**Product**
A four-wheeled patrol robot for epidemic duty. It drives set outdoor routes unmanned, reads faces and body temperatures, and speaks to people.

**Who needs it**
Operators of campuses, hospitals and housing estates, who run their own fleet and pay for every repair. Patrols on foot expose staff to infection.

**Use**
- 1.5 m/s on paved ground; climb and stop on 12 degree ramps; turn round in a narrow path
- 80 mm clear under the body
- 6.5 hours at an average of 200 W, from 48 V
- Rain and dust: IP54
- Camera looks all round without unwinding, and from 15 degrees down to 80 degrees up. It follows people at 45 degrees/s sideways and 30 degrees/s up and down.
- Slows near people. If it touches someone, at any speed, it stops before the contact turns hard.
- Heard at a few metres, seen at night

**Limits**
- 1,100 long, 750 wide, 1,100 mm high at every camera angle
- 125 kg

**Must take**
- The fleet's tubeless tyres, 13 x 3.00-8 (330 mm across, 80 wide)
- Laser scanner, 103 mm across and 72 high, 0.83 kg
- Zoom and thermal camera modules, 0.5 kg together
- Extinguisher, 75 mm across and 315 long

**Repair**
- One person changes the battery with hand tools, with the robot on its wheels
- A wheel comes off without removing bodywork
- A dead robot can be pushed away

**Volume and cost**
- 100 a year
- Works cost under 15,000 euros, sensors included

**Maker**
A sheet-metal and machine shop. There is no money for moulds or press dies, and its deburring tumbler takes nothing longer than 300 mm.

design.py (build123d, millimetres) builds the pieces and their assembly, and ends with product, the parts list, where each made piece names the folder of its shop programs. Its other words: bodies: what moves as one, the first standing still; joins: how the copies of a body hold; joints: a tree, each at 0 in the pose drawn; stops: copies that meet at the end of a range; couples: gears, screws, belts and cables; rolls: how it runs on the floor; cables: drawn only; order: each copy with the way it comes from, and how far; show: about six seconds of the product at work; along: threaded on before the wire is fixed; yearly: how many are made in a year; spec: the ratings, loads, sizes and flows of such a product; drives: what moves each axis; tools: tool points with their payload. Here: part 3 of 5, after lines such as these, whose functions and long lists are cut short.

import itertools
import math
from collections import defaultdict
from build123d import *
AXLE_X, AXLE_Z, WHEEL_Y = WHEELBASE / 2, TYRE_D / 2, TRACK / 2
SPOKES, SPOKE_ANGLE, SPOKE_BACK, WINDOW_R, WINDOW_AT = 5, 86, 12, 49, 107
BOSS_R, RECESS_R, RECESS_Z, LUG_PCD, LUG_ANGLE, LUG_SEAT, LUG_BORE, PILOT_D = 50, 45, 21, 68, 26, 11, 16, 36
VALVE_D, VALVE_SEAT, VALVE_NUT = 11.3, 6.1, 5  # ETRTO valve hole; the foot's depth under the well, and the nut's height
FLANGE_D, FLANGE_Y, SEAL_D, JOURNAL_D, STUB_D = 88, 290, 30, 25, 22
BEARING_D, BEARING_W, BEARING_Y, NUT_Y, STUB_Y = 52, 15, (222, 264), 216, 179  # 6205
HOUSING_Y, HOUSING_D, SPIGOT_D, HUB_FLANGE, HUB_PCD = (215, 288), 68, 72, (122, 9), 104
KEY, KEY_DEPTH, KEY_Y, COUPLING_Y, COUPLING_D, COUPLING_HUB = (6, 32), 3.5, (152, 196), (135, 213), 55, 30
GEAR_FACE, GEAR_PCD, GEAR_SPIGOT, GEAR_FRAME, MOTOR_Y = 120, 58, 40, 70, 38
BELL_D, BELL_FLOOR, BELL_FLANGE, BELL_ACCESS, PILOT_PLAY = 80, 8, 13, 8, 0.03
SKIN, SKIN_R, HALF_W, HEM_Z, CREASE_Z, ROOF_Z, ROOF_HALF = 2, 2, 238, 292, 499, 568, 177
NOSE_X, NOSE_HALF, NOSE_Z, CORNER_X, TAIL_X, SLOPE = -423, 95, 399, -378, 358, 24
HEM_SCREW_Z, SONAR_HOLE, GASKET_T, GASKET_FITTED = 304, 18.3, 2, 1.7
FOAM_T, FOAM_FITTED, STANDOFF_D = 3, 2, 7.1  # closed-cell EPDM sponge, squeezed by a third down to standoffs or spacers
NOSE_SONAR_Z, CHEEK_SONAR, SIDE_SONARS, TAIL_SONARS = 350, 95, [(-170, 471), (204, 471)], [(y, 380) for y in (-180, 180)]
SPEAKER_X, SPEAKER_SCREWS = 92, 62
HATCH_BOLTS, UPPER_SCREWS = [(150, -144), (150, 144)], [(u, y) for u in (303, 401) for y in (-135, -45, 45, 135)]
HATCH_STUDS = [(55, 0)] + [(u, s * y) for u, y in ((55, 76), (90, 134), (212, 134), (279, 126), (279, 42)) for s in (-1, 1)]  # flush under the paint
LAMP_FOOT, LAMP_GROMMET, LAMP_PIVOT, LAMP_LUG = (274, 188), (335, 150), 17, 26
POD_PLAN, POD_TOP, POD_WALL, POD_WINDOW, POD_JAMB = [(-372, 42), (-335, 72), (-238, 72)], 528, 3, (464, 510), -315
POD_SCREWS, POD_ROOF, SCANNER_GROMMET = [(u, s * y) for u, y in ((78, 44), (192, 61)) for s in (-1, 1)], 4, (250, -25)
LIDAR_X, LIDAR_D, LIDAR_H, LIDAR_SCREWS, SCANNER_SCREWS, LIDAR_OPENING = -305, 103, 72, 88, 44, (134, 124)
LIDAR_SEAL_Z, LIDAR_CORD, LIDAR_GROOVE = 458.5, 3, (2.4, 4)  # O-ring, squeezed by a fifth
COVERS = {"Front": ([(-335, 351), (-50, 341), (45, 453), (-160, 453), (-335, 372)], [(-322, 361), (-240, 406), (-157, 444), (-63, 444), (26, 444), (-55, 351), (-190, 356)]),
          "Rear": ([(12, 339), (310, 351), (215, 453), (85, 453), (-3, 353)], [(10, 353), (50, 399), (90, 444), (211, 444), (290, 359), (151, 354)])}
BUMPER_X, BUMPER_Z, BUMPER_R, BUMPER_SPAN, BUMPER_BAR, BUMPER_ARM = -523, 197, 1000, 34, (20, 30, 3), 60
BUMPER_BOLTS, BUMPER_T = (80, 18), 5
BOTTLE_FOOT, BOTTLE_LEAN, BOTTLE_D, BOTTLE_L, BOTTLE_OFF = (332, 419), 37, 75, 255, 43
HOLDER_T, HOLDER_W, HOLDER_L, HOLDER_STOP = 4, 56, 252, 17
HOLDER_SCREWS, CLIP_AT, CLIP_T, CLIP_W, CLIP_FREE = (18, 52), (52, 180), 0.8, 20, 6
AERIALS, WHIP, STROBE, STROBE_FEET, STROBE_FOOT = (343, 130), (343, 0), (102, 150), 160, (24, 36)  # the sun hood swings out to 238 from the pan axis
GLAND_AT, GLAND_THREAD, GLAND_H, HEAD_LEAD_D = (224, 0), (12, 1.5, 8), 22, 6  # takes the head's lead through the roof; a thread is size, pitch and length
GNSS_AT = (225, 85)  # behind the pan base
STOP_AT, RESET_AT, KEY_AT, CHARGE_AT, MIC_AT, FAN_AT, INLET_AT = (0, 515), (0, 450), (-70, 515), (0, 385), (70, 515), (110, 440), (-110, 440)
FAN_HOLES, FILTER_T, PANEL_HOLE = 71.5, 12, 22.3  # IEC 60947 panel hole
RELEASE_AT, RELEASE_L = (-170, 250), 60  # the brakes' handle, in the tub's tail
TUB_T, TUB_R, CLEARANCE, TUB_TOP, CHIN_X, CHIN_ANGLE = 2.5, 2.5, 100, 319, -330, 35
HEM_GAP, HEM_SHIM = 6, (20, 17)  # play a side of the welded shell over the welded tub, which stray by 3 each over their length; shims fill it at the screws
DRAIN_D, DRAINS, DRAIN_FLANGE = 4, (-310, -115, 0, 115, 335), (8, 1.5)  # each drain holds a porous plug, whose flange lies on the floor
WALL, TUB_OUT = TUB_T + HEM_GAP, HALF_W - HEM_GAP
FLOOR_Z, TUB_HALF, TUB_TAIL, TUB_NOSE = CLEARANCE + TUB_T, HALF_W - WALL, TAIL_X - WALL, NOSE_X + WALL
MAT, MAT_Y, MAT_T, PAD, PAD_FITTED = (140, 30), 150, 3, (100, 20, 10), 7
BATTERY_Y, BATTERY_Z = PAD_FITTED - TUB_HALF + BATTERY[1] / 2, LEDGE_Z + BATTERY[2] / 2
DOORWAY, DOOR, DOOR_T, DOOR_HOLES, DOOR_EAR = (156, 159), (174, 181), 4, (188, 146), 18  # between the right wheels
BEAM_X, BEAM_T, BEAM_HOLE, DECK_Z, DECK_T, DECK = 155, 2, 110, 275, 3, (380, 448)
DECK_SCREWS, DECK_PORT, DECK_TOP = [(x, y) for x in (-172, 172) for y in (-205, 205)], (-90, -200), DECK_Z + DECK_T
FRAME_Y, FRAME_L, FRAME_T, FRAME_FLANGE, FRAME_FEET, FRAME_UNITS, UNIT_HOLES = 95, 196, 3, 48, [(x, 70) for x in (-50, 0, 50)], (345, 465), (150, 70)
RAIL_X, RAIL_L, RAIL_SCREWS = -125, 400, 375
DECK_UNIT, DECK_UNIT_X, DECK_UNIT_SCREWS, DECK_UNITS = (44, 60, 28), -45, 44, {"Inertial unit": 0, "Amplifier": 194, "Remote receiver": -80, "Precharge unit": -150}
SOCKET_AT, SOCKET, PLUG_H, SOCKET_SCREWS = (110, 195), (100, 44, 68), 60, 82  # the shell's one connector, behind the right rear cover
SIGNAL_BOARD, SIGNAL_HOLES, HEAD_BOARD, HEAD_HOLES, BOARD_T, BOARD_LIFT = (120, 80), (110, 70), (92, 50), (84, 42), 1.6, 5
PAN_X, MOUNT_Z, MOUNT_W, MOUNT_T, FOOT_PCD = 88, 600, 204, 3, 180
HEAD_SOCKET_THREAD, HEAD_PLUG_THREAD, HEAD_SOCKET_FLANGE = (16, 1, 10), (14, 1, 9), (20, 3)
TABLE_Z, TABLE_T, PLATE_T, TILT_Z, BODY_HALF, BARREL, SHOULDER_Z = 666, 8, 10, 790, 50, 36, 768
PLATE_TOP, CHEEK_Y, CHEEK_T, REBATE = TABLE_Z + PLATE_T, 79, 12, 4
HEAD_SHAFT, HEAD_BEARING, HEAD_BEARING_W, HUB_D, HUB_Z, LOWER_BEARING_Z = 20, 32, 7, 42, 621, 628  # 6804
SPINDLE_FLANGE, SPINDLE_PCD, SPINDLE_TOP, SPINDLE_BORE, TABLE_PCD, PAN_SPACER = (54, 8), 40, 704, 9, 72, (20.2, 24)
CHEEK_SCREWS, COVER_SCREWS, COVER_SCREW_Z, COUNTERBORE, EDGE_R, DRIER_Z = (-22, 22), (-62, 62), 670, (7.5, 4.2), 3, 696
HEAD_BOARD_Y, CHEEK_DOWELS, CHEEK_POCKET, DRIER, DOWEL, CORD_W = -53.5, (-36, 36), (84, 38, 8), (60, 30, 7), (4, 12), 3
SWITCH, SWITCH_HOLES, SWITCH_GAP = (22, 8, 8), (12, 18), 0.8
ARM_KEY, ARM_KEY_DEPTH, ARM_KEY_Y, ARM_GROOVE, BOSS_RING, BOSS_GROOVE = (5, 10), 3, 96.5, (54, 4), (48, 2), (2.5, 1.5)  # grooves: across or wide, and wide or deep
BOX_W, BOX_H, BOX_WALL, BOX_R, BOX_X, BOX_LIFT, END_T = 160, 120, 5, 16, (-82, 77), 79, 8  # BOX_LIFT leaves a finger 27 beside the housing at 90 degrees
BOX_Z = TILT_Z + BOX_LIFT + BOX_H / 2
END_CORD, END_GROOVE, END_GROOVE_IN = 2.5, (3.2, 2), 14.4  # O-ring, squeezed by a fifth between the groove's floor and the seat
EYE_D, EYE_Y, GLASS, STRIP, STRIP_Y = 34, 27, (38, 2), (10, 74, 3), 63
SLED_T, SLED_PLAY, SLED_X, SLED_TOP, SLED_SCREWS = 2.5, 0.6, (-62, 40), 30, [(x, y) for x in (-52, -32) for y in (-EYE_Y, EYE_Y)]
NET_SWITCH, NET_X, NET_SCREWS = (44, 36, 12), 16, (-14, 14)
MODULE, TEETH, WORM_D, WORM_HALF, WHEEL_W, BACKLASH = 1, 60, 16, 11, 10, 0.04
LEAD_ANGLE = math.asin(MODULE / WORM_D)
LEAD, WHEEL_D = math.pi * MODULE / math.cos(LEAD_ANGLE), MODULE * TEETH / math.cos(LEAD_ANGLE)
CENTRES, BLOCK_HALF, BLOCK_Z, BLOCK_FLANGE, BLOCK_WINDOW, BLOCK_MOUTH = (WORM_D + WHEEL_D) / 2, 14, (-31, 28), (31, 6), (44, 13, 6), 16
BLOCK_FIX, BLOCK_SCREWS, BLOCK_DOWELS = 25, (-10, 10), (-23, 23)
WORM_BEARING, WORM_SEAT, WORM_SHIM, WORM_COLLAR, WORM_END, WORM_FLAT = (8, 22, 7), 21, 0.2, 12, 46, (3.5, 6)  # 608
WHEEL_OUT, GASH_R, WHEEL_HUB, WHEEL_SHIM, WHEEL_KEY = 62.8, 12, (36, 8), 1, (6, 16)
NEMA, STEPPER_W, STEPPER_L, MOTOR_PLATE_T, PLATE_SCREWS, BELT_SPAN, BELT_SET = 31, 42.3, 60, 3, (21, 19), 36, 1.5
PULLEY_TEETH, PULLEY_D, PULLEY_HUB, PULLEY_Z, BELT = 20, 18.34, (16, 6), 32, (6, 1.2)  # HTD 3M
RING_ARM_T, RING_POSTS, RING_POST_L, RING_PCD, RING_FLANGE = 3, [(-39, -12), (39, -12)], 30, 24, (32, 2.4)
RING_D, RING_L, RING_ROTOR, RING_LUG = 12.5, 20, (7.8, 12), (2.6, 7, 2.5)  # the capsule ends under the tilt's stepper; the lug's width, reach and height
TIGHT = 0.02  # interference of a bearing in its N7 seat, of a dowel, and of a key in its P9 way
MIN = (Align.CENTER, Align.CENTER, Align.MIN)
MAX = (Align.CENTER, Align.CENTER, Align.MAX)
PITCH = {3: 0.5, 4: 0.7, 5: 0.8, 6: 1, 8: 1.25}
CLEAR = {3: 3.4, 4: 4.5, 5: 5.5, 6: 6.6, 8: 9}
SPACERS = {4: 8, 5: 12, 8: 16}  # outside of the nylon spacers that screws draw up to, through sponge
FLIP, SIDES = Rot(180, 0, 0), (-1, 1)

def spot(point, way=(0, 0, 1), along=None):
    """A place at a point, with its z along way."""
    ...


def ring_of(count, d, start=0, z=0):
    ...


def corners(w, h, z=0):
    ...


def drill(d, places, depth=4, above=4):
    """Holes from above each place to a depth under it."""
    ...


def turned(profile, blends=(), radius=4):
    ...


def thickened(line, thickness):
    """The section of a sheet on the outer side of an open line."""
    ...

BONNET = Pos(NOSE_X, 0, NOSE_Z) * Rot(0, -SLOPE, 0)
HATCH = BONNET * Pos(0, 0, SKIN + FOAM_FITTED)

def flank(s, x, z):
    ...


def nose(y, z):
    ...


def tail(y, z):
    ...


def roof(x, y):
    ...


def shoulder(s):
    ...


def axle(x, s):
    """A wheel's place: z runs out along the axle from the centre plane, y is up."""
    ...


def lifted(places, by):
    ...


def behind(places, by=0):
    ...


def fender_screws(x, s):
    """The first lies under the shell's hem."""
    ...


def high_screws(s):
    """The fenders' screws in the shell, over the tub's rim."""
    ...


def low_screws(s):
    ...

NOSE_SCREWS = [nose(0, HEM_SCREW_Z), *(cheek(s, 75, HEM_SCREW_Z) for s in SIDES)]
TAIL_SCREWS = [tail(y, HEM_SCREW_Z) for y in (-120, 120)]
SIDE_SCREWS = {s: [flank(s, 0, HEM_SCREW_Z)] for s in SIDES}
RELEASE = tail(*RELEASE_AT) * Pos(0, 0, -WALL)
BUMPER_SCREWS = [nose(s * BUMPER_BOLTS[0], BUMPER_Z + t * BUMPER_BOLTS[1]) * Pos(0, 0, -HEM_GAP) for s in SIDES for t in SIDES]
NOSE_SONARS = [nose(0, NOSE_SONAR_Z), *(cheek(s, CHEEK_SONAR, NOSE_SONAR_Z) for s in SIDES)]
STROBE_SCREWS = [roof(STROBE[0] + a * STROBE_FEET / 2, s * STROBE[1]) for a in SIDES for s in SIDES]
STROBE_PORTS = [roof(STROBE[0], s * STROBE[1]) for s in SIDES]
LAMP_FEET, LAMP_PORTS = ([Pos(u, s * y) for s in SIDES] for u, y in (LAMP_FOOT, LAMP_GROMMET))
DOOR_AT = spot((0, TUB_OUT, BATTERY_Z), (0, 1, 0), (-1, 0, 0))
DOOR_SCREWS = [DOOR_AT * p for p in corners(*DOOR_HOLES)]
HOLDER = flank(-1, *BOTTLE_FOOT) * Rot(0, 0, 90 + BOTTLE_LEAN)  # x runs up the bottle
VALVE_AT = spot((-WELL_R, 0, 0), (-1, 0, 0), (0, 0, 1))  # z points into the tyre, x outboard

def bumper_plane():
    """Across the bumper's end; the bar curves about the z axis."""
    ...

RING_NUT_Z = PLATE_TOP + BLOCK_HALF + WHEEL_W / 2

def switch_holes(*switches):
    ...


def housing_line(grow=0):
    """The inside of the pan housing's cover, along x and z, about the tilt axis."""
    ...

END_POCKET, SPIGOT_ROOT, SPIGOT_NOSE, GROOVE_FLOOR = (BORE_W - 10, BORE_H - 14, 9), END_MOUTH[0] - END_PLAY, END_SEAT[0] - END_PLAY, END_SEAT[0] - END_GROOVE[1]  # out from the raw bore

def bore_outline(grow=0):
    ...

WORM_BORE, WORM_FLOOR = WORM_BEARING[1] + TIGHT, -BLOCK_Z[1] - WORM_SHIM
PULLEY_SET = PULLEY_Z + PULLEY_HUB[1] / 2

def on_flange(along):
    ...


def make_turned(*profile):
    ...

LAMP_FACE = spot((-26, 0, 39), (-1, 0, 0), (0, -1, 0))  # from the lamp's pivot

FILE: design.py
def make_bumper_edge():
    """Hollow rubber switching strip."""
    back = BUMPER_R + BUMPER_BAR[0] / 2
    with BuildPart() as part:
        with BuildSketch(bumper_plane()):
            with BuildLine():
                Polyline((back + 12, -15), (back, -15), (back, 15), (back + 12, 15))
                ThreePointArc((back + 12, -15), (back + 27, 0), (back + 12, 15))
            make_face()
            with Locations((back + 13, 0)):
                Circle(9, mode=Mode.SUBTRACT)
        revolve(axis=Axis.Z, revolution_arc=BUMPER_SPAN)
    return part.part


def make_bottle():
    r = BOTTLE_D / 2
    with BuildPart() as part:
        with BuildSketch(Plane.XZ):
            with BuildLine():
                Polyline((17, BOTTLE_L), (0, BOTTLE_L), (0, 0), (r - 4, 0), (r, 4), (r, BOTTLE_L - 30))
                ThreePointArc((r, BOTTLE_L - 30), (r - 5, BOTTLE_L - 12), (17, BOTTLE_L))
            make_face()
        revolve(axis=Axis.Z)
    return part.part


def make_bottle_head():
    """Valve, nozzle and lever; the lever lies along y."""
    with BuildPart() as part:
        add(turned([(0, 0), (20, 0), (23, 6), (23, 30), (16, 42), (0, 42)]).moved(Pos(0, 0, BOTTLE_L)))
        with BuildSketch(Plane.YZ):
            with Locations((0, BOTTLE_L)):
                Polygon((30, 12), (32, 18), (14, 50), (-22, 60), (-28, 52), (-16, 30), (14, 26), align=None)
        extrude(amount=9, both=True)
    return part.part


def make_stepper():
    with BuildPart() as part:
        Box(STEPPER_W, STEPPER_W, STEPPER_L, align=MAX)
        chamfer(edges().filter_by(Axis.Z), 4)
        Cylinder(11, 2, align=MIN)
        drill(5.1, [Pos(0, 0, 2)], 6, 0)
        drill(24, [Pos(0, 0, -4)], STEPPER_L - 8, 0)
        drill(3, corners(NEMA, NEMA), 4.5, 0)
    return part.part


def make_stepper_rotor():
    with BuildPart() as part:
        add(turned([(0, 4.05 - STEPPER_L), (11.9, 4.05 - STEPPER_L), (11.9, -4.05), (2.5, -4.05), (2.5, 19), (0, 19)]))
        with Locations((2, 0, 3)):
            Box(2, 6, 16, align=(Align.MIN, Align.CENTER, Align.MIN), mode=Mode.SUBTRACT)
    return part.part


def tooth_gap():
    """One involute gap of the worm wheel, at +x."""
    pitch_r, pressure = WHEEL_D / 2, math.atan(math.tan(math.radians(20)) / math.cos(LEAD_ANGLE))
    base, tip, root = pitch_r * math.cos(pressure), pitch_r + 1.5 * MODULE, pitch_r - 1.25 * MODULE
    involute = lambda r: math.tan(math.acos(base / r)) - math.acos(base / r)
    half_gap = lambda r: math.pi / (2 * TEETH) + BACKLASH / WHEEL_D + involute(r) - involute(pitch_r)
    point = lambda r, s: Vector(r, 0).rotate(Axis.Z, math.degrees(s * half_gap(r)))
    return Face(Wire([*(Edge.make_three_point_arc(*(point(r, s) for r in (tip, pitch_r, root))) for s in SIDES), *(Edge.make_line(point(r, -1), point(r, 1)) for r in (tip, root))]))


WHEEL_FLAG = spot((0, WHEEL_HUB[0] / 2, -(WHEEL_W + WHEEL_HUB[1]) / 2), (0, 1, 0))


def make_worm_wheel():
    """A stock wheel, throated so that it wraps the worm and bears along a line"""
    half, hub, hob = WHEEL_W / 2, WHEEL_HUB[0] / 2, Axis((WHEEL_D / 2 + GASH_R, 0, 0), (0, 1, 0))
    gash = Rot(-math.degrees(LEAD_ANGLE), 0, 0) * Solid.revolve(tooth_gap().rotate(hob, -40), 80, hob)  # the hobbed flanks are drawn as arcs
    with BuildPart() as part:
        add(turned([(0, half), (WHEEL_OUT / 2, half), (WHEEL_OUT / 2, -half), (hub, -half), (hub, -half - WHEEL_HUB[1]), (0, -half - WHEEL_HUB[1])]))
        Torus(CENTRES, WORM_D / 2 - MODULE, mode=Mode.SUBTRACT)
        with PolarLocations(0, TEETH):
            add(gash, mode=Mode.SUBTRACT)
        Hole(HEAD_SHAFT / 2 + 0.01)
        Box(HEAD_SHAFT / 2 + 2.8, WHEEL_KEY[0] + TIGHT, 40, align=(Align.MIN, Align.CENTER, Align.CENTER), mode=Mode.SUBTRACT)
        drill(4, [WHEEL_FLAG], hub - HEAD_SHAFT / 2 + 1)  # M4
    return part.part


def make_pulley(bore):
    hub, neck, r = PULLEY_HUB[0] / 2, PULLEY_HUB[1], PULLEY_D / 2
    with BuildPart() as part:
        add(turned([(0, 0), (hub, 0), (hub, neck), (r + 2, neck), (r + 2, neck + 1), (r, neck + 1), (r, neck + BELT[0] + 2), (r + 2, neck + BELT[0] + 2), (r + 2, neck + BELT[0] + 3), (0, neck + BELT[0] + 3)]))
        with Locations(*ring_of(PULLEY_TEETH, PULLEY_D - 0.6, z=neck + 1)):
            Cylinder(0.95, BELT[0] + 1, align=MIN, mode=Mode.SUBTRACT)
        Hole(bore / 2 + 0.01)
        drill(3, [spot((hub, 0, neck / 2), (1, 0, 0))], hub)  # M3
    return part.part


def make_belt():
    """Its teeth are drawn on the straight runs only"""
    with BuildPart() as part:
        with BuildSketch():
            with Locations((0, BELT_SPAN / 2)):
                SlotCenterToCenter(BELT_SPAN, PULLEY_D + 2 * BELT[1], rotation=90)
                SlotCenterToCenter(BELT_SPAN, PULLEY_D, rotation=90, mode=Mode.SUBTRACT)
                with GridLocations(PULLEY_D - 0.6, 3, 2, 9):
                    Circle(0.85)
        extrude(amount=BELT[0])
    return part.part


def make_dowel(d, length):
    return make_turned((0, 0), (0.4 * d, 0), (d / 2, 0.1 * d), (d / 2, length - 0.1 * d), (0.4 * d, length), (0, length))


def make_switch():
    """Senses at its end, x = 0."""
    with BuildPart() as part:
        Box(*SWITCH, align=(Align.MIN, Align.CENTER, Align.MIN))
        drill(3.2, switch_holes(Pos()), 0, SWITCH[2])
    return part.part


def make_cheek_seal():
    with BuildPart() as part:
        extrude(thickened(housing_line(-FOAM_FITTED), FOAM_T), CORD_W, dir=(0, 0, 1))
    return part.part


def make_floor_seal():
    with BuildPart() as part:
        Box(FOAM_T, 2 * CHEEK_Y, CORD_W, align=(Align.MIN, Align.CENTER, Align.MAX))
    return part.part


def make_end_seal():
    """An O-ring as it lies round the spigot."""
    path = bore_outline(GROOVE_FLOOR + END_CORD / 2).outer_wire()
    with BuildPart() as part:
        with BuildSketch(Plane(origin=path @ 0, z_dir=path % 0)):
            Circle(END_CORD / 2)
        sweep(path=path)
    return part.part


def make_slip_ring():
    r, thick, way = RING_FLANGE[0] / 2, RING_FLANGE[1], RING_ROTOR[0] / 2 + 0.05
    with BuildPart() as part:
        add(turned([(way, 0), (r, 0), (r, thick), (RING_D / 2, thick), (RING_D / 2, RING_L), (0, RING_L), (0, RING_L - 4), (way, RING_L - 4)]))
        drill(CLEAR[3], ring_of(3, RING_PCD, 30))
    return part.part

def make_slip_ring_rotor():
    """It hangs free in the spindle's bore; only its lug bears, in the notch."""
    (d, down), top = RING_ROTOR, SPINDLE_TOP - PLATE_TOP - RING_POST_L - RING_ARM_T
    with BuildPart() as part:
        with Locations((0, 0, -down)):
            Cylinder(d / 2, down + RING_L - 4.05, align=MIN)
        with Locations((0, 0, top)):
            Box(*RING_LUG, align=(Align.CENTER, Align.MIN, Align.MAX))
    return part.part


def make_camera_module(length, lens):
    """Hangs under the sled and looks toward -x."""
    front = BOX_X[0] - END_T + 7
    with BuildPart() as part:
        with Locations((SLED_X[0], 0, SLED_TOP)):
            Box(length, 48, 2 * SLED_TOP - 4, align=(Align.MIN, Align.CENTER, Align.MAX))
        with Locations(spot((front, 0, 0), (1, 0, 0))):
            Cylinder(lens / 2, SLED_X[0] - front, align=MIN)
        drill(3, [Pos(x, 0, SLED_TOP) for x, y in SLED_SCREWS if y > 0], 6, 0)
    return part.part


def make_lamp_strip():
    with BuildPart() as part:
        with BuildSketch():
            SlotOverall(STRIP[1], STRIP[0], rotation=90)
        extrude(amount=STRIP[2])
        with Locations((0, 0, STRIP[2])):
            with GridLocations(0, 12, 1, 6):
                Cone(3.5, 2, 1, align=MIN)
    return part.part


# ---------------------------------------------------------------- pieces
WHITE, BLACK, SILVER = "#e6e6df paint", "#161616 paint", "#c4c4c4 paint"
S235, AL_SHEET, AL_BAR, EPDM = "mild steel S235", "aluminium 5052-H32", "aluminium 6061-T6", "rubber EPDM"
pieces = {}


def made(material, finish, *names, **more):
    for name in names:
        pieces[name] = {"folder": name.lower().replace(" ", "_"), "material": material, "finish": finish, **more}


def bought(name, sold_as, material, finish, grams=None, **more):
    pieces[name] = {"bought": sold_as, "material": material, "finish": finish, **({"grams": grams} if grams else {}), **more}


def thread(size, places, length, male=False, pitch=None):
    """Threads that run from each place along its z."""
    return [{"male": male, "d": size, "pitch": pitch or PITCH[size], "from": list(p.position), "to": list((p * Pos(0, 0, length)).position)} for p in places]


made(S235, BLACK, "Tub pan", "Tub side", "Tub door side", "Tub nose", "Cross beam", "Battery runner", "Bottle holder", "Bumper bracket")
made("structural steel S355", SILVER, "Bumper bar")
made(S235, "zinc steel", "Motor plate", "Slip ring arm")
made(S235, "blackened steel", "Bearing spacer", "Pan spacer")
made(AL_SHEET, "aluminium", "Deck", "Inner frame", "Camera sled")
made(AL_SHEET, WHITE, "Shell top", "Left shell side", "Right shell side", "Shell nose", "Front side cover", "Rear side cover", "Lower hatch", "Upper hatch",
     "Fender A", "Fender B", "Fender lip", "Housing cover", "Arm cover", "Sun hood")
made(AL_SHEET, BLACK, "Roof mount", "Battery door")
made(AL_BAR, "aluminium", "Hub housing", "Motor bell", "Hub cap", "Mount post", "Head floor", "Worm block")
made(AL_BAR, WHITE, "Turntable", "Drive cheek", "Idle cheek", "Arm", "Camera tube", "Camera front", "Camera back")
made("aluminium A356", SILVER, "Rim")
made("aluminium A356", WHITE, "Pan base")
made("alloy steel 42CrMo4", "zinc steel", "Wheel shaft", threads=thread(JOURNAL_D, [Pos(0, 0, NUT_Y - 3)], BEARING_Y[0] - NUT_Y + 3, True, 1.5))
made("case-hardening steel 16MnCr5", "steel", "Worm")
made("stainless steel 303", "stainless steel", "Spindle", threads=thread(HEAD_SHAFT, [Pos(0, 0, RING_NUT_Z)], SPINDLE_TOP - RING_NUT_Z, True, 1))
made("stainless steel 303", "stainless steel", "Tilt shaft")
made("stainless steel 304", "stainless steel", "Lamp bracket")
made("stainless spring steel 301", BLACK, "Bottle clip", flexible=True)
made(EPDM, "black rubber", "Battery mat", "Pod gasket", "Strobe gasket")
made("foam", "black rubber", "Front side gasket", "Rear side gasket", "Hatch gasket", "Door gasket", "Battery pad", "Arm gasket")
made("PA12", WHITE, "Scanner pod")
made("FR4", "green plastic", "Signal board", "Head board")

GEARMOTOR = "brushless servo motor 48 V 400 W 3000 rpm on a right-angle planetary gear 30:1, shaft 22, with encoder and 24 V spring brake with a release lever for a Bowden cable"
STEPPER, SLIP_RING = "stepper motor NEMA 17 x 60, 0.7 N m, 1.5 A, shaft cut to 19", "capsule slip ring 12.5 mm, 12 ways, 2 A, with Ethernet, a drive lug and crimp contacts on 400 mm leads"
LAMP, STROBE_LAMP, EXTINGUISHER = "work lamp with nine LEDs, 24 V 18 W, IP67", "flashing LED warning lamp 24 V 6 W, IP67", "water-mist fire extinguisher 0.9 l"
bought("Gearmotor", GEARMOTOR, "aluminium", "dark grey paint", 3700, threads=thread(6, ring_of(4, GEAR_PCD, 45, GEAR_FACE), -12))
bought("Gearmotor output", GEARMOTOR, "steel", "steel", 200)
bought("Jaw coupling", "jaw coupling size 24, 55 x 78, keyed bores 22, 60 N m, 120 peak", "steel", "blackened steel", 850, threads=thread(5, [spot((0, COUPLING_D / 2, y), (0, -1, 0)) for y in KEY_Y], (COUPLING_D - STUB_D) / 2 - 2.8))
for name, (width, length) in (("Shaft key", KEY), ("Wheel key", WHEEL_KEY), ("Arm key", ARM_KEY)):
    bought(name, f"parallel key DIN 6885 A {width} x {width} x {length}", "steel", "steel")
bought("Hub seal", "shaft seal 30 x 47 x 7", "rubber NBR", "black rubber")
bought("Hub circlip", "circlip DIN 472 52 x 2", "spring steel", "blackened steel", flexible=True)
bought("Hub locknut", "locknut KM5, M25 x 1.5, self-locking", "steel", "steel", threads=thread(25, [Pos()], 7, pitch=1.5))
bought("Tyre", "tubeless tyre 13 x 3.00-8", "rubber NR", "#202020 rubber", 1300)
bought("Tyre valve", "clamp-in tubeless tyre valve, angled 90 degrees, for an 11.3 hole", "aluminium", "aluminium", threads=thread(8, [Pos(0, 0, -1)], VALVE_NUT + 1, True, 1))
bought("Valve seal", "stepped sealing washer 16 x 8 for an 11.3 valve hole", EPDM, "black rubber")
bought("Valve nut", "flange nut M8 x 1 for a tyre valve", "aluminium", "aluminium", threads=thread(8, [Pos()], VALVE_NUT, pitch=1))
bought("Brake release", "pull-and-turn handle 22 mm with key lock, four Bowden cables and two break contacts, IP65", "PA6", "yellow plastic", 120, threads=thread(22, [Pos()], -RELEASE_L, True, 1))
bought("Battery", "lithium iron phosphate battery 48 V 35 Ah with protection board, thermistor, handle and plug", "ABS", "blue plastic", 16000)
for name, sold_as, finish, grams in (("Motor driver", "two-channel brushless servo driver 48 V, 2 x 20 A peak, CAN, with brake outputs, safe torque off, and hard-wired creep and forward-stop inputs", "black paint", 750),
                                     ("Computer", "fanless computer 12 V 45 W with CAN, RS-485, USB, Ethernet and digital inputs", "dark grey paint", 1400), ("Router", "4G and Wi-Fi router with Ethernet switch, 12 V 8 W", "grey paint", 500)):
    bought(name, sold_as, "aluminium", finish, grams, threads=thread(4, corners(*UNIT_HOLES), 8))
# Units on the rail: place along it, width and height
RAIL_UNITS = {"Charge fuse": (-146, 18, 72, "fuse holder with fuse 20 A, 58 V DC", 70), "Converter fuse": (161, 18, 72, "fuse holder with fuse 10 A, 58 V DC", 70),
              "Main fuse": (-125, 22, 72, "fuse holder with fuse 60 A, 58 V DC", 120), "Breaker": (-95, 36, 72, "two-pole DC circuit breaker 50 A", 250),
              "Contactor": (-53, 45, 84, "DC contactor 48 V 80 A, coil 24 V, with a mirror contact", 420), "Terminal block": (-4, 50, 52, "distribution terminal block 80 A", 200),
              "Converter": (63, 80, 100, "DC converter 48 V to 24 V 8 A and 12 V 8 A", 750), "Safety relay": (128, 45, 100, "two-channel safety relay 24 V with monitored reset, feedback loop, four safe contacts and a signal contact", 280),
              "Edge relay": (184, 22.5, 100, "evaluation relay 24 V for an 8k2 contact edge, with two safe contacts", 150),
              "Charge relay": (-168, 22.5, 72, "two-pole DC relay 60 V 25 A, normally open, coil 12 V", 130)}
for name, (_, _, _, sold_as, grams) in RAIL_UNITS.items():
    bought(name, sold_as + ", clips on a 35 mm rail", "PA6 V0", "light grey plastic", grams)
bought("Mounting rail", "top-hat rail EN 60715 35 x 7.5 x 400", "steel", "zinc steel")
DECK_UNIT_HOLES, SOCKET_HOLES = [Pos(0, s * DECK_UNIT_SCREWS / 2) for s in SIDES], [Pos(s * SOCKET_SCREWS / 2, 0) for s in SIDES]
for name, sold_as, finish, grams in (("Inertial unit", "inertial and satellite navigation unit 12 V 2 W", "red paint", 160), ("Remote receiver", "433 MHz remote control receiver with USB", "grey paint", 70),
                                     ("Amplifier", "class D amplifier 24 V, 2 x 15 W into 8 ohm, with USB sound card and microphone input", "black paint", 110),
                                     ("Precharge unit", "precharge unit 48 V with relay and 22 ohm 25 W resistor; passes 24 V to a contactor's coil at 95% of the supply", "aluminium", 90)):
    bought(name, sold_as, "aluminium", finish, grams, threads=thread(4, DECK_UNIT_HOLES, 10))
CONNECTOR = "modular connector with latch: power 40 A, signal, Ethernet and coaxial inserts"
bought("Shell socket", CONNECTOR + "; surface housing", "PA6 V0", "grey plastic", 170, threads=thread(4, SOCKET_HOLES, 10))
bought("Shell plug", CONNECTOR + "; hood", "PA6 V0", "grey plastic", 140)
HEAD_CONNECTOR, ARM_CONNECTOR = "circular connector, 12 ways, 3 A, keyed, IP67, with click-in crimp contacts", "keyed wire-to-wire connector, 6 ways, 3 A, with click-in crimp contacts"
PLUG_THREAD_AT = [Pos(0, 0, HEAD_SOCKET_FLANGE[1] + 1)]
bought("Head socket", HEAD_CONNECTOR + "; panel socket M16 x 1 with seal", "brass", "nickel", 20,
       threads=thread(HEAD_SOCKET_THREAD[0], [Pos()], -HEAD_SOCKET_THREAD[2], True, HEAD_SOCKET_THREAD[1]) + thread(HEAD_PLUG_THREAD[0], PLUG_THREAD_AT, HEAD_PLUG_THREAD[2] - 1, True, HEAD_PLUG_THREAD[1]))
bought("Head plug", HEAD_CONNECTOR + "; cable plug", "brass", "nickel", 30, threads=thread(HEAD_PLUG_THREAD[0], PLUG_THREAD_AT, HEAD_PLUG_THREAD[2] - 1, pitch=HEAD_PLUG_THREAD[1]))
bought("Arm socket", ARM_CONNECTOR + "; socket with an adhesive pad", "PA6 V0", "white plastic")
bought("Arm plug", ARM_CONNECTOR + "; plug", "PA6 V0", "white plastic")
bought("Gland", "cable gland M12 x 1.5 for 3 to 6.5 mm, IP68, with sealing ring", "PA6", "black plastic", threads=thread(GLAND_THREAD[0], [Pos()], -GLAND_THREAD[2], True, GLAND_THREAD[1]))
bought("Gland nut", "locknut M12 x 1.5 for a cable gland", "PA6", "black plastic", threads=thread(GLAND_THREAD[0], [Pos()], 5, pitch=GLAND_THREAD[1]))
bought("Hem seal", "push-on edge seal for 2.5 mm sheet, with a side lip of 11 for gaps of 3 to 9, as a frame with vulcanised corners", EPDM, "black rubber")
bought("Hem shim", "slotted shim 20 x 17 for M5, 6 thick; chosen from 3 to 9 to fill the gap", "PA6", "black plastic")
bought("Fender spacer", "nylon spacer 12 x 5.3 x 8; chosen from 5 to 11 to fill the gap", "PA6", "black plastic")
bought("Hood spacer", "nylon spacer 8 x 4.3 x 3", "PA6", "white plastic")
for size, outside in SPACERS.items():
    bought(f"Spacer M{size}", f"nylon spacer {outside} x {size + 0.3} x {FOAM_FITTED}", "PA6", "black plastic")
bought("Board spacer", "nylon spacer 6 x 3.2 x 5", "PA6", "white plastic")
bought("Deck grommet", "rubber grommet 32 x 3", EPDM, "black rubber")
bought("Grommet", "sealing grommet 12 x 2 for a 4 mm lead, IP67", EPDM, "black rubber")
bought("Tub grommet", "sealing grommet 12 x 2.5 for a 4 mm lead, IP67", EPDM, "black rubber")
bought("Lead bush", "flanged nylon bush 6 x 4 x 20", "PA6", "black plastic")
bought("Drain plug", "sintered bronze filter plug, 60 micron, shank 3.9 x 2.5, flange 8 x 1.5", "phosphor bronze", "bronze")
bought("Scanner seal", "O-ring 102 x 3", EPDM, "black rubber")
bought("Fan", "fan 80 x 25, 24 V 2 W, IP55", "PBT-GF30", "black plastic", 80)
bought("Air filter", "filter cassette for an 80 mm fan, with gasket and brass inserts, IP54", "ABS", "black plastic", 30, threads=thread(4, corners(FAN_HOLES, FAN_HOLES), FILTER_T))
bought("Speaker", "waterproof loudspeaker 70 mm, 8 ohm 10 W, with gasket and brass inserts", "ABS", "black plastic", 150, threads=thread(3, ring_of(4, SPEAKER_SCREWS, 45), 5))
for name, sold_as, finish, grams, size, length in (("Sonar", "ultrasonic sensor M18, 24 V, RS-485 and a switched output", "black plastic", 20, 18, 25), ("Microphone", "panel microphone M18, IP65", "black plastic", 25, 18, 25),
                                                   ("Stop button", "emergency stop button 22 mm, two break contacts", "red plastic", 70, 22, 42), ("Key switch", "key switch 22 mm, 48 V 5 A", "chrome", 70, 22, 42),
                                                   ("Reset button", "push button 22 mm, one make contact, IP65", "blue plastic", 40, 22, 42),
                                                   ("Charge socket", "charge socket 22 mm, 60 V 25 A, with pilot pins, two break contacts that the plug opens, and cap", "black plastic", 50, 22, 30),
                                                   ("Aerial", "4G and Wi-Fi aerial 370 mm, bulkhead M16", "black plastic", 90, 16, 14),
                                                   ("Whip aerial", "433 MHz whip aerial, bulkhead M16", "black plastic", 40, 16, 14), ("Satellite aerial", "active GNSS aerial 48 x 14, bulkhead M16", "white plastic", 60, 16, 14)):
    bought(name, sold_as, "PA6", finish, grams, threads=thread(size, [Pos()], -length, True, 1))
for size in (16, 18, 22):
    bought(f"Panel nut M{size}", f"panel nut M{size} x 1", "brass", "nickel", threads=thread(size, [Pos()], 4, pitch=1))
bought("Laser scanner", "16-line laser scanner 103 x 72, 15 degrees up and down, 12 V 8 W, with a switched field output", "aluminium", "black plastic", 830, threads=thread(5, [Pos(0, s * LIDAR_SCREWS / 2) for s in SIDES], -9))
bought("Upper scanner", "2D laser scanner 66 x 45, 12 V 2 W, with a switched field output and brass inserts", "PC", "black plastic", 150, threads=thread(4, [Pos(s * SCANNER_SCREWS / 2, 0) for s in SIDES], 8))
bought("Lamp", LAMP, "aluminium", BLACK, 330, threads=thread(5, [spot((0, s * LAMP_LUG / 2, 0), (0, -s, 0)) for s in SIDES], 10))
bought("Lamp lens", LAMP, "PC", "chrome", 25)
bought("Strobe", STROBE_LAMP, "aluminium", BLACK, 280, threads=thread(5, [Pos(s * STROBE_FEET / 2, 0) for s in SIDES], 12))
bought("Strobe lens", STROBE_LAMP, "PC", "#9c98a8 plastic", 20)
bought("Bumper edge", "safety contact edge 30 x 27, self-adhesive, 8k2", EPDM, "black rubber", 330)
bought("Bottle", EXTINGUISHER, "aluminium", "#d81b72 paint", 1100)
bought("Bottle head", EXTINGUISHER, "PA6", "black plastic", 90)
bought("Stepper", STEPPER, "steel", "black paint", 370, threads=thread(3, corners(NEMA, NEMA), -4.5))
bought("Stepper rotor", STEPPER, "steel", "steel", 110)
bought("Home switch", "inductive proximity switch 8 x 8 x 22, 24 V, NPN, senses steel at 2 mm", "PA6", "black plastic", 4)
bought("Worm wheel", "throated worm wheel, module 1, 60 teeth, right hand, for a worm of 16; bore 20 H7 with keyway and one M4", "phosphor bronze", "bronze", threads=thread(4, [WHEEL_FLAG], (HEAD_SHAFT - WHEEL_HUB[0]) / 2))
for name, bore in (("Worm pulley", WORM_BEARING[0]), ("Motor pulley", 5)):
    bought(name, f"timing pulley HTD 3M, 20 teeth, for a 6 mm belt, bore {bore}", "aluminium", "aluminium", threads=thread(3, [spot((PULLEY_HUB[0] / 2, 0, PULLEY_HUB[1] / 2), (-1, 0, 0))], (PULLEY_HUB[0] - bore) / 2))
bought("Belt", "timing belt HTD 132-3M-6", "rubber CR", "black rubber")
bought("Worm shim", "shim ring DIN 988 16 x 22 x 0.2, chosen for no end float", "steel", "steel")
bought("Wheel shim", "shim ring 20 x 24 x 1", "steel", "steel")
bought("Ring post", "spacer 8 x 3.2 x 30", "aluminium", "aluminium")
bought("Cheek seal", "self-adhesive EPDM sponge strip 3 x 3, 330 long", "foam", "black rubber")
bought("Floor seal", "self-adhesive EPDM sponge strip 3 x 3, 158 long", "foam", "black rubber")
bought("End seal", "O-ring 155 x 2.5", EPDM, "black rubber")
DRIER_HOLES, NET_HOLES = [Pos(x, 0) for x in CHEEK_SCREWS], [Pos(x, 0) for x in NET_SCREWS]
bought("Drier", "silica gel canister 60 x 30 x 7 with two M4 inserts", "aluminium", "aluminium", 15, threads=thread(4, DRIER_HOLES, DRIER[2]))
bought("Camera switch", "three-port Ethernet switch 12 V 1 W, with four fused 12 V outputs", "aluminium", "grey paint", 35, threads=thread(3, NET_HOLES, 9))
bought("Slip ring", SLIP_RING, "PC", "black plastic", 25)
bought("Slip ring rotor", SLIP_RING, "PC", "black plastic", 5)
bought("Spindle nut", "locknut KM4, M20 x 1, self-locking", "steel", "steel", threads=thread(20, [Pos()], 6, pitch=1))
bought("Pan seal", "shaft seal 24 x 32 x 5", "rubber NBR", "black rubber")
bought("Tilt seal", "shaft seal 20 x 28 x 4", "rubber NBR", "black rubber")
CAMERA_THREADS = thread(3, [Pos(x, 0, SLED_TOP) for x, y in SLED_SCREWS if y > 0], -6)
bought("Zoom camera", "33x zoom network camera module 12 V 5 W", "aluminium", "black plastic", 300, threads=CAMERA_THREADS)
bought("Thermal camera", "thermal network camera module 640 x 512 with 19 mm lens, 12 V 2 W", "aluminium", "black plastic", 180, threads=CAMERA_THREADS)
bought("Glass window", "coated glass window 38 x 2", "glass", "#0c0c10 plastic", 6)
bought("Germanium window", "germanium window 38 x 2", "glass", "#0c0c10 plastic", 12)
bought("Infrared strip", "potted infrared LED strip 74 x 10, 12 V 2 W", "PC", "#38383c plastic", 4)
bought("Clinch nut M8", "self-clinching nut M8", "steel", "zinc steel", threads=thread(8, [Pos(0, 0, -0.9)], 6.4))
for ring in ("inner", "outer"):
    pieces.update({f"{kind} bearing {ring}": {"bought": f"BEARING {number}"} for kind, number in (("Hub", 6205), ("Head", 6804), ("Worm", 608))})
pieces.update({"Clinch nut M4": {"bought": "CLINCH M4"}, "Clinch nut M5": {"bought": "CLINCH M5"}, "Clinch nut M6": {"bought": "CLINCH M6"},
               "Pod screw": {"bought": "TAPPING 3.5x13"}, "Standoff": {"bought": "STANDOFF M4x4"}, "Hatch stud": {"bought": "STUD M4x12"}, "Hatch nut": {"bought": "ISO10511 M4"},
               "Dowel": {"bought": "ISO2338 4x12"}, "Stop dowel": {"bought": "ISO2338 6x16"}, "Stop pin": {"bought": "ISO2338 6x20"}, "Flag pin": {"bought": "ISO2338 6x20"},
               "Boss seal": {"bought": "ORING 48x2"}})
SCREWS = {"Button screw": "ISO7380", "Cap screw": "ISO4762", "Countersunk screw": "ISO10642", "Set screw": "ISO4026", "Wheel bolt": "ISO4762", "Hatch bolt": "ISO7380", "Flag screw": "ISO4762"}

# ---------------------------------------------------------------- where each copy lies, in the order of assembly
places, bodies, joins, order, screw_sizes = defaultdict(list), defaultdict(list, chassis=[]), [], [], {}
UP, DOWN = (0, 0, 1), (0, 0, -1)


def way_of(place, local=UP):
    return [round(v, 6) for v in (place * Pos(*local)).position - place.position]


def copy(piece, place, body="chassis"):
    places[piece].append(place)
    bodies[body].append(name := f"{piece}-{len(places[piece])}")
    return name


def put(steps, piece, spots, way=UP, travel=40, body="chassis", **joined):
    """Adds copies, each coming from a way in its own axes, and joins them: press="Deck-1"."""
    spots, by_way = [spots] if isinstance(spots, Location) else spots, defaultdict(list)
    names = [copy(piece, place, body) for place in spots]
    for name, place in zip(names, spots):
        by_way[tuple(way_of(place, way))].append(name)
        joins.extend([name, other, how] for how, others in joined.items() for other in ([others] if isinstance(others, str) else others))
    steps += [{"put": group, "from": list(w), "travel": travel} for w, group in by_way.items()]
    return names[0]


def unit(steps, parts, place, way=UP, travel=40):
    """The parts of one bought unit, each as (piece, body), in one step."""
    names = [copy(piece, place, body) for piece, body in parts]
    steps.append({"put": names, "from": way_of(place, way), "travel": travel})
    return names


def screw(steps, kind, size, length, spots, body="chassis"):
    """Every screw is set with medium thread locker, which also seals its thread."""
    name = f"{kind} M{size}x{length}"
    pieces[name] = {"bought": f"{SCREWS[kind]} M{size}x{length}", "finish": "blackened steel" if kind in ("Wheel bolt", "Hatch bolt", "Set screw", "Flag screw") else "stainless steel"}
    screw_sizes[name] = (SCREWS[kind], size, length)
    return put(steps, name, spots, travel=length + 6, body=body)


def clinch(steps, size, spots, sheet):
    # The sheet flows into the nut's undercut; drawn as a plain shank, pressed in size on size
    put(steps, f"Clinch nut M{size}", spots, travel=8, press=sheet)


def standoffs(steps, spots, sheet):
    """Pressed in from behind; they stand out by the gasket's fitted thickness."""
    put(steps, "Standoff", spots, DOWN, 8, press=sheet)


def key(steps, piece, shaft_at, floor, z, body, **joined):
    put(steps, piece, shaft_at * spot((0, floor, z), (0, 1, 0), (0, 0, 1)), travel=15, body=body, **joined)


def come_by(steps, *path):
    """Gives the last step a way in of several straight moves, from its place outward."""
    steps[-1] = {"put": steps[-1]["put"], "path": [list(move) for move in path]}


def bring(steps, name, group, way, travel):
    steps += [{"group": name, "steps": group}, {"put": ["@" + name], "from": list(way), "travel": travel}]


def panel_unit(steps, piece, size, spots):
    """Through the shell from outside, with a nut behind."""
    put(steps, piece, lifted(spots, SKIN), travel=50)
    put(steps, f"Panel nut M{size}", behind(spots), travel=45)


def bearing(steps, kind, place, way, seat, shaft_body, seat_body, travel=40, fit="press"):
    # Journals are k5, a few microns over, and drawn at their nominal size
    inner, outer = unit(steps, [(f"{kind} bearing inner", shaft_body), (f"{kind} bearing outer", seat_body)], place, way, travel)
    joins.append([outer, seat, fit])
    return inner


def along_side(y):
    """For flat pieces that are drawn along x and z; their thickness runs to the left from y."""
    return spot((0, y, 0), (0, -1, 0), (1, 0, 0))


def wheel_name(x, s):
    return f"{'front' if x < 0 else 'rear'} {'left' if s < 0 else 'right'} wheel"


def build_tub():
    """Each sheet gets its self-clinching nuts on the press; MIG seams then join the sheets."""
    pan = put(order, "Tub pan", Pos())
    clinch(order, 5, behind(TAIL_SCREWS, WALL), pan)
    sides = {}
    for s in SIDES:
        steps = []
        sides[s] = put(steps, "Tub side" if s < 0 else "Tub door side", along_side(-TUB_HALF if s < 0 else TUB_OUT), weld=pan)
        clinch(steps, 5, behind(SIDE_SCREWS[s] + low_screws(s), WALL) + behind(DOOR_SCREWS, TUB_T) * (s > 0), sides[s])
        bring(order, f"tub's {'left' if s < 0 else 'right'} side", steps, (0, s, 0), 40)
    steps = []
    front = put(steps, "Tub nose", Pos(), weld=[pan, *sides.values()])
    clinch(steps, 5, behind(NOSE_SCREWS, WALL), front)
    clinch(steps, 6, behind(BUMPER_SCREWS, TUB_T), front)
    bring(order, "tub's nose", steps, (-1, 0, 0), 60)
    for s in SIDES:
        steps = []
        beam = put(steps, "Cross beam", Rot(0, 0, 90 - 90 * s), weld=[pan, *sides.values()])
        clinch(steps, 5, behind([Pos(x, y, DECK_Z) for x, y in DECK_SCREWS if x * s > 0], BEAM_T), beam)
        bring(order, f"{'front' if s < 0 else 'rear'} beam", steps, UP, 260)
        put(order, "Battery runner", Rot(0, 0, 90 - 90 * s), travel=260, weld=pan)
        come_by(order, (-30 * s, 0, 0), (0, 0, 260))
    put(order, "Battery pad", spot((0, -TUB_HALF, BATTERY_Z), (0, 1, 0), (1, 0, 0)), glue=sides[-1])
    put(order, "Drain plug", [Pos(x, 0, FLOOR_Z) for x in DRAINS], glue=pan)
    put(order, "Tub grommet", nose(0, BUMPER_Z) * Pos(0, 0, -WALL), travel=10, snap=front)
    bumper = []
    bar = put(bumper, "Bumper bar", Pos(BUMPER_X + BUMPER_R, 0, BUMPER_Z))
    put(bumper, "Bumper bracket", [spot((NOSE_X + HEM_GAP, 0, BUMPER_Z), (0, s, 0), (-1, 0, 0)) for s in SIDES], (-1, 0, 0), weld=bar)
    put(bumper, "Lead bush", spot((BUMPER_X + BUMPER_BAR[0] / 2, 0, BUMPER_Z), (1, 0, 0)), travel=25, glue=bar)
    put(bumper, "Bumper edge", Pos(BUMPER_X + BUMPER_R, 0, BUMPER_Z), (-1, 0, 0), glue=bar)
    bring(order, "bumper", bumper, (-1, 0, 0), 60)
    screw(order, "Button screw", 6, 12, lifted(BUMPER_SCREWS, BUMPER_T))


def build_drive(x, s):
    at, wheel, drive, hub = axle(x, s), wheel_name(x, s), [], []
    station = lambda y: at * Pos(0, 0, y)
    unit(drive, [("Gearmotor", "chassis"), ("Gearmotor output", wheel)], at)
    put(drive, "Motor bell", at, travel=60)
    screw(drive, "Cap screw", 6, 16, [at * p for p in ring_of(4, GEAR_PCD, 45, GEAR_FACE + BELL_FLOOR)])
    put(drive, "Jaw coupling", at, travel=110, body=wheel)  # two hubs and a spider, drawn as one
    on_keys = [at * spot((0, STUB_D / 2 + 2.5 + 8, y), (0, 1, 0)) for y in KEY_Y]
    screw(drive, "Set screw", 5, 8, on_keys[0], wheel)
    bring(order, wheel + " drive", drive, UP, 280)
    come_by(order, (0, -3 * s, 0), (0, 0, 280))
    housing = put(hub, "Hub housing", at)
    outboard = bearing(hub, "Hub", station(BEARING_Y[1]), DOWN, housing, wheel, "chassis", 70)
    put(hub, "Hub seal", station(HOUSING_Y[1] - 7.5), press=housing)
    shaft = put(hub, "Wheel shaft", at, travel=110, body=wheel, press=outboard)
    put(hub, "Bearing spacer", station(BEARING_Y[0] + BEARING_W), DOWN, 85, wheel)
    joins.append([bearing(hub, "Hub", station(BEARING_Y[0]), DOWN, housing, wheel, "chassis", 60), shaft, "press"])
    put(hub, "Hub circlip", station(BEARING_Y[0] - 2), DOWN, snap=housing)
    put(hub, "Hub locknut", station(BEARING_Y[0]) * FLIP, body=wheel)
    key(hub, "Shaft key", at, STUB_D / 2 - KEY_DEPTH, KEY_Y[1], wheel, press=shaft)
    bring(order, wheel + " hub", hub, (0, s, 0), 60)
    screw(order, "Cap screw", 8, 25, [at * p for p in ring_of(6, HUB_PCD, z=TUB_OUT + HUB_FLANGE[1])])
    screw(order, "Set screw", 5, 8, on_keys[1], wheel)


def build_release():
    """Its cables are led through the hole first, and hooked to the four brakes while the tub is open."""
    put(order, "Brake release", RELEASE * Pos(0, 0, TUB_T), travel=RELEASE_L + 10)
    put(order, "Panel nut M22", RELEASE * FLIP, travel=RELEASE_L + 5)


def build_battery():
    """It slides in between the right wheels and is plugged in at the doorway, with the robot on its wheels."""
    steps, lift = [], Pos(0, 0, FOAM_FITTED)
    put(order, "Battery", Pos(0, BATTERY_Y, BATTERY_Z), (0, 1, 0), 580)
    door = put(steps, "Battery door", DOOR_AT * lift)
    put(steps, "Door gasket", DOOR_AT * lift * FLIP, glue=door)
    put(steps, "Spacer M5", behind(lifted(DOOR_SCREWS, FOAM_FITTED)), travel=8, glue=door)
    put(steps, "Battery pad", DOOR_AT * lift * FLIP, glue=door)
    bring(order, "battery door", steps, (0, 1, 0), 120)
    screw(order, "Button screw", 5, 12, lifted(DOOR_SCREWS, FOAM_FITTED + DOOR_T))


def build_deck():
    steps = []
    deck = put(steps, "Deck", Pos(0, 0, DECK_Z))
    rail_screws = [Pos(RAIL_X, s * RAIL_SCREWS / 2, DECK_Z) for s in SIDES]
    clinch(steps, 5, behind(rail_screws), deck)
    put(steps, "Deck grommet", Pos(*DECK_PORT, DECK_Z), travel=10, snap=deck)
    rail = put(steps, "Mounting rail", Pos(RAIL_X, 0, DECK_TOP))
    screw(steps, "Button screw", 5, 8, lifted(rail_screws, DECK_T + 1))
    for name, (y, *_) in RAIL_UNITS.items():
        put(steps, name, Pos(RAIL_X, y, DECK_TOP), snap=rail)
    for name, at, holes in (*((name, (DECK_UNIT_X, y), DECK_UNIT_HOLES) for name, y in DECK_UNITS.items()), ("Shell socket", SOCKET_AT, SOCKET_HOLES)):
        put(steps, name, Pos(*at, DECK_TOP))
        screw(steps, "Button screw", 4, 10, behind([Pos(*at, DECK_Z) * p for p in holes]))
    put(steps, "Battery mat", behind([Pos(0, s * MAT_Y, DECK_Z) for s in SIDES]), glue=deck)
    mount_board(steps, "Signal board", Pos(PAN_X, 0, DECK_TOP), SIGNAL_HOLES, 10, "chassis")
    for s, units in ((-1, ("Motor driver", "Motor driver")), (1, ("Computer", "Router"))):
        at, side = Pos(PAN_X, 0) * Rot(0, 0, 90 * s), []
        frame = put(side, "Inner frame", at)
        clinch(side, 5, [at * Pos(y, -x, DECK_TOP + FRAME_T) for x, y in FRAME_FEET], frame)
        clinch(side, 8, behind([at * p for p in ring_of(4, FOOT_PCD, 45, ROOF_Z) if p.position.X > 0], FRAME_T), frame)
        for name, z in zip(units, FRAME_UNITS):
            web = at * spot((FRAME_Y, 0, z), (1, 0, 0), (0, 1, 0))
            put(side, name, web)
            screw(side, "Button screw", 4, 10, behind([web * p for p in corners(*UNIT_HOLES)], FRAME_T))
        bring(steps, f"{'left' if s < 0 else 'right'} frame", side, UP, 120)
        screw(steps, "Button screw", 5, 10, behind([Pos(PAN_X + s * x, s * y, DECK_Z) for x, y in FRAME_FEET]))
    bring(order, "deck", steps, UP, 120)
    screw(order, "Button screw", 5, 10, [Pos(x, y, DECK_TOP) for x, y in DECK_SCREWS])
    # Drivers, computer and boards are plugged up now, in the open; the shell and the head then have one connector each
    put(order, "Shell plug", Pos(*SOCKET_AT, DECK_TOP + SOCKET[2]), travel=20, snap="Shell socket-1")


def mount_board(steps, name, at, holes, length, body):
    posts = [at * p for p in corners(*holes)]
    put(steps, "Board spacer", posts, body=body)
    put(steps, name, at * Pos(0, 0, BOARD_LIFT), travel=60, body=body)
    screw(steps, "Cap screw", 3, length, lifted(posts, BOARD_LIFT + BOARD_T), body)

def build_shell():
    steps, hatch, pod = [], [], []
    top = put(steps, "Shell top", Pos())
    sides = {s: put(steps, name, Pos(), (0, s, 0), weld=top) for s, name in zip(SIDES, ("Left shell side", "Right shell side"))}  # TIG seams, ground flush
    put(steps, "Shell nose", Pos(), (-1, 0, 0), weld=[top, *sides.values()])
    hatch_bolts, upper_screws, studs = ([Pos(*at) for at in points] for points in (HATCH_BOLTS, UPPER_SCREWS, HATCH_STUDS))
    clinch(steps, 8, behind([BONNET * p for p in LAMP_FEET + hatch_bolts]), top)
    standoffs(steps, [BONNET * p for p in upper_screws], top)
    clinch(steps, 5, behind([HOLDER * Pos(u, 0) for u in HOLDER_SCREWS]), sides[-1])
    for s in SIDES:
        standoffs(steps, [flank(s, *at) for _, screws in COVERS.values() for at in screws], sides[s])
        clinch(steps, 5, behind(high_screws(s)), sides[s])
        put(steps, "Speaker", behind([shoulder(s)]))
        screw(steps, "Button screw", 3, 6, [shoulder(s) * p for p in ring_of(4, SPEAKER_SCREWS, 45, SKIN)])
    panel_unit(steps, "Aerial", 16, [roof(AERIALS[0], s * AERIALS[1]) * Rot(0, 0, 90 + 68 * s) for s in SIDES])
    panel_unit(steps, "Whip aerial", 16, [roof(*WHIP)])
    panel_unit(steps, "Satellite aerial", 16, [roof(*GNSS_AT)])
    for at in (FAN_AT, INLET_AT):
        put(steps, "Air filter", behind([tail(*at)]))
        screw(steps, "Button screw", 4, 8, [tail(*at) * p for p in corners(FAN_HOLES, FAN_HOLES, SKIN)])
    put(steps, "Fan", behind([tail(*FAN_AT)], FILTER_T))
    screw(steps, "Cap screw", 4, 30, behind([tail(*FAN_AT) * p for p in corners(FAN_HOLES, FAN_HOLES)], FILTER_T + 25))
    panel_unit(steps, "Sonar", 18, NOSE_SONARS + [flank(s, *at) for s in SIDES for at in SIDE_SONARS] + [tail(*at) for at in TAIL_SONARS])
    for name, size, at in (("Microphone", 18, MIC_AT), ("Stop button", 22, STOP_AT), ("Reset button", 22, RESET_AT), ("Key switch", 22, KEY_AT), ("Charge socket", 22, CHARGE_AT)):
        panel_unit(steps, name, size, [tail(*at)])
    put(steps, "Gland", roof(*GLAND_AT) * Pos(0, 0, SKIN), travel=15)
    put(steps, "Gland nut", behind([roof(*GLAND_AT)]), travel=15)
    put(steps, "Grommet", STROBE_PORTS, travel=10, snap=top)
    put(steps, "Strobe gasket", lifted(STROBE_SCREWS, SKIN), glue=top)
    for s in SIDES:
        joins.append([*unit(steps, [("Strobe", "chassis"), ("Strobe lens", "chassis")], STROBE_PORTS[s > 0] * Pos(0, 0, SKIN + GASKET_FITTED) * Rot(0, 0, 90 + 90 * s)), "glue"])
    screw(steps, "Button screw", 5, 12, behind(STROBE_SCREWS))
    put(pod, "Scanner pod", Pos())
    pod.append({"put": [copy("Scanner seal", Pos(LIDAR_X, 0, LIDAR_SEAL_Z))], "in_place": "opened"})
    put(pod, "Upper scanner", Pos(LIDAR_X, 0, POD_TOP))
    screw(pod, "Countersunk screw", 4, 10, behind([Pos(LIDAR_X + s * SCANNER_SCREWS / 2, 0, POD_TOP - POD_ROOF) for s in SIDES]))
    put(pod, "Laser scanner", Pos(LIDAR_X, 0, POD_TOP - POD_ROOF), DOWN, 110)
    screw(pod, "Button screw", 5, 12, [Pos(LIDAR_X, s * LIDAR_SCREWS / 2, POD_TOP) for s in SIDES])
    lower = put(hatch, "Lower hatch", HATCH)
    put(hatch, "Hatch stud", behind([HATCH * p for p in studs], -SKIN), DOWN, 16, press=lower)
    put(hatch, "Grommet", HATCH * Pos(*SCANNER_GROMMET), travel=10, snap=lower)
    put(hatch, "Pod gasket", HATCH * Pos(0, 0, SKIN), glue=lower)
    bring(hatch, "pod", pod, UP, 100)
    put(hatch, "Pod screw", behind([HATCH * Pos(*at) for at in POD_SCREWS]), travel=20)
    put(steps, "Hatch gasket", BONNET * Pos(0, 0, SKIN), glue=top)
    for size, spots in ((4, studs), (8, hatch_bolts + LAMP_FEET)):
        put(steps, f"Spacer M{size}", lifted([BONNET * p for p in spots], SKIN), travel=8)
    bring(steps, "lower hatch", hatch, way_of(HATCH), 200)
    put(steps, "Hatch nut", behind([BONNET * p for p in studs]), travel=12)
    screw(steps, "Hatch bolt", 8, 12, lifted([HATCH * p for p in hatch_bolts], SKIN))
    upper = put(steps, "Upper hatch", HATCH)
    screw(steps, "Button screw", 4, 8, lifted([HATCH * p for p in upper_screws], SKIN))
    put(steps, "Grommet", [HATCH * p for p in LAMP_PORTS], travel=10, snap=upper)
    for foot in lifted([HATCH * p for p in LAMP_FEET], SKIN):
        put(steps, "Lamp bracket", foot)
        screw(steps, "Button screw", 8, 16, foot * Pos(0, 0, SKIN))
        pivot = Pos((foot * Pos(0, 0, LAMP_PIVOT)).position)
        lamp = [copy("Lamp", pivot), copy("Lamp lens", pivot * LAMP_FACE)]
        steps.append({"put": lamp, "from": list(UP), "travel": 80})
        joins.append([*lamp, "glue"])
        for s in SIDES:
            screw(steps, "Button screw", 5, 10, pivot * spot((0, s * (LAMP_LUG / 2 + SKIN), 0), (0, s, 0)))
            come_by(steps, (0, 45 * s, 0), (0, 0, 120))
    put(order, "Hem seal", Pos(), travel=300, clamp="Tub pan-1")
    bring(order, "shell", steps, UP, 300)
    # Nothing hard lies in the gap while the shell is let down onto the inner frames and lined up by the roof's four holes; each shim is chosen afterwards, and pushed up under the hem
    hem = SIDE_SCREWS[-1] + SIDE_SCREWS[1] + NOSE_SCREWS + TAIL_SCREWS
    put(order, "Hem shim", lifted(hem, -HEM_GAP), (0, -1, 0), 25)
    screw(order, "Button screw", 5, 16, lifted(hem, SKIN))
    for s in SIDES:
        flat = lambda lift, thick: along_side(s * (HALF_W + SKIN + lift) + (thick if s > 0 else 0))
        for which, (_, screws) in COVERS.items():
            put(order, f"{which} side gasket", flat(0, FOAM_T), (0, 0, -s), glue=sides[s])
            put(order, f"{which} side cover", flat(FOAM_FITTED, SKIN), (0, 0, -s))
            screw(order, "Button screw", 4, 8, lifted([flank(s, *at) for at in screws], 2 * SKIN + FOAM_FITTED))
    at = HOLDER * Pos(0, 0, SKIN)
    holder = []
    clinch(holder, 5, behind([at * Pos(CLIP_AT[1], 0)]), put(holder, "Bottle holder", at))
    bring(order, "bottle holder", holder, (0, -1, 0), 40)
    screw(order, "Button screw", 5, 10, at * Pos(HOLDER_SCREWS[0], 0, HOLDER_T))
    axis = at * spot((0, 0, HOLDER_T + BOTTLE_OFF), (1, 0, 0), (0, 0, 1))
    clips = [put(order, "Bottle clip", axis * Pos(0, 0, u), (1, 0, 0)) for u in CLIP_AT]
    for u, length in zip(CLIP_AT, (10, 8)):
        screw(order, "Button screw", 5, length, at * Pos(u, 0, HOLDER_T + CLIP_T))
    bottle, _ = unit(order, [("Bottle", "chassis"), ("Bottle head", "chassis")], axis, (1, 0, 0), 100)
    joins.extend([bottle, clip, "clamp"] for clip in clips)


def build_wheel(x, s):
    wheel, fender, steps = wheel_name(x, s), [], []
    at = axle(x, s) * Pos(0, 0, HALF_W + SKIN)
    arch = put(fender, "Fender A" if x * s > 0 else "Fender B", at)
    lip = put(fender, "Fender lip", *((at, DOWN) if x * s > 0 else (at * Pos(0, 0, SKIN) * Rot(0, 180, 0), UP)), weld=arch)  # TIG
    low, *high = fender_screws(x, s)
    put(fender, "Fender spacer", behind([low], -SKIN), travel=12, glue=lip)
    bring(order, wheel + " fender", fender, (0, s, 0), 80)
    screw(order, "Button screw", 5, 8, lifted(high, 2 * SKIN))
    screw(order, "Button screw", 5, 20, lifted([low], 2 * SKIN))  # passes its nut with the thickest spacer too
    at = axle(x, s) * Pos(0, 0, WHEEL_Y) * Rot(0, 0, SPOKE_ANGLE)
    rim = put(steps, "Rim", at, body=wheel)
    put(steps, "Valve seal", at * VALVE_AT, DOWN, 8, wheel)
    put(steps, "Tyre valve", at * VALVE_AT, body=wheel)
    come_by(steps, Vector(way_of(at * VALVE_AT, DOWN)) * (VALVE_NUT + VALVE_SEAT - 0.5), (0, -60 * s, 0))
    put(steps, "Valve nut", at * VALVE_AT, body=wheel)
    put(steps, "Tyre", at, DOWN, 90, wheel, press=rim)  # levered over the back flange and seated by its air
    put(steps, "Hub cap", at * Pos(0, 0, RECESS_Z), body=wheel, press=rim)
    bring(order, wheel, steps, (0, s, 0), 100)
    screw(order, "Wheel bolt", 8, 20, [at * p for p in ring_of(4, LUG_PCD, LUG_ANGLE, LUG_SEAT)], wheel)


def worm_drive(at, axis):
    """Block, worm, belt and stepper, built aside; the pan link carries both."""
    steps, shaft, belted, worm, rotor = [], [], [], f"{axis} worm", f"{axis} rotor"
    face, motor = BLOCK_Z[1] + MOTOR_PLATE_T, at * Pos(0, BELT_SPAN)
    block = put(steps, "Worm block", at, body="pan")
    put(steps, "Worm shim", at * Pos(0, 0, WORM_FLOOR), travel=65, body="pan")
    screw_shaft = put(shaft, "Worm", at, body=worm)
    for place in (at, at * FLIP):  # the outer rings slide in, and are set with retaining compound
        joins.append([bearing(shaft, "Worm", place * Pos(0, 0, WORM_SEAT), UP, block, worm, "pan", fit="glue"), screw_shaft, "press"])
    bring(steps, worm, shaft, way_of(at), 65)
    put(steps, "Motor plate", at * Pos(0, 0, BLOCK_Z[1]), body="pan")
    screw(steps, "Button screw", 3, 8, [at * p for p in corners(*PLATE_SCREWS, face)], "pan")
    unit(steps, [("Stepper", "pan"), ("Stepper rotor", rotor)], motor * Pos(0, 0, BLOCK_Z[1]), DOWN)
    screw(steps, "Button screw", 3, 6, [motor * p for p in corners(NEMA, NEMA, face)], "pan")
    for name, place, body in (("Worm pulley", at, worm), ("Motor pulley", motor, rotor)):
        put(belted, name, place * Pos(0, 0, PULLEY_Z), travel=25, body=body)
    belted.append({"put": [copy("Belt", at * Pos(0, 0, PULLEY_Z + PULLEY_HUB[1] + 1.5), "pan")], "in_place": "opened"})
    bring(steps, f"{axis} belt", belted, way_of(at), 25)  # the belt doesn't pass over the flanges: both pulleys are laid in it, and pushed on together
    for place, body, flat, length in ((at, worm, WORM_FLAT[0], 4), (motor, rotor, 2, 6)):
        screw(steps, "Set screw", 3, length, place * spot((flat + length, 0, PULLEY_SET), (1, 0, 0)), body)
    return steps


def fit_drive(steps, at, axis, plate):
    """The worm is pushed into mesh; two dowels then fix the centres."""
    bring(steps, f"{axis} drive", worm_drive(at, axis), way_of(at, (1, 0, 0)), 70)
    put(steps, "Dowel", lifted([at * p for p in on_flange(BLOCK_DOWELS)], -DOWEL[1]), travel=16, body="pan", press=plate)
    screw(steps, "Cap screw", 4, 12, [at * p for p in on_flange(BLOCK_SCREWS)], "pan")


def wheel_place(drive):
    return HEAD * drive * Pos(-CENTRES, 0, 0) * Rot(-90, 0, 0)


def fit_switches(steps, switches):
    put(steps, "Home switch", switches, body="pan")
    screw(steps, "Button screw", 3, 12, lifted(switch_holes(*switches), SWITCH[2]), "pan")


HEAD = Pos(PAN_X, 0, 0)
BOX = HEAD * Pos(0, 0, BOX_Z)


def beside_tilt(s, y):
    return HEAD * spot((0, s * y, TILT_Z), (0, s, 0), (-s, 0, 0))
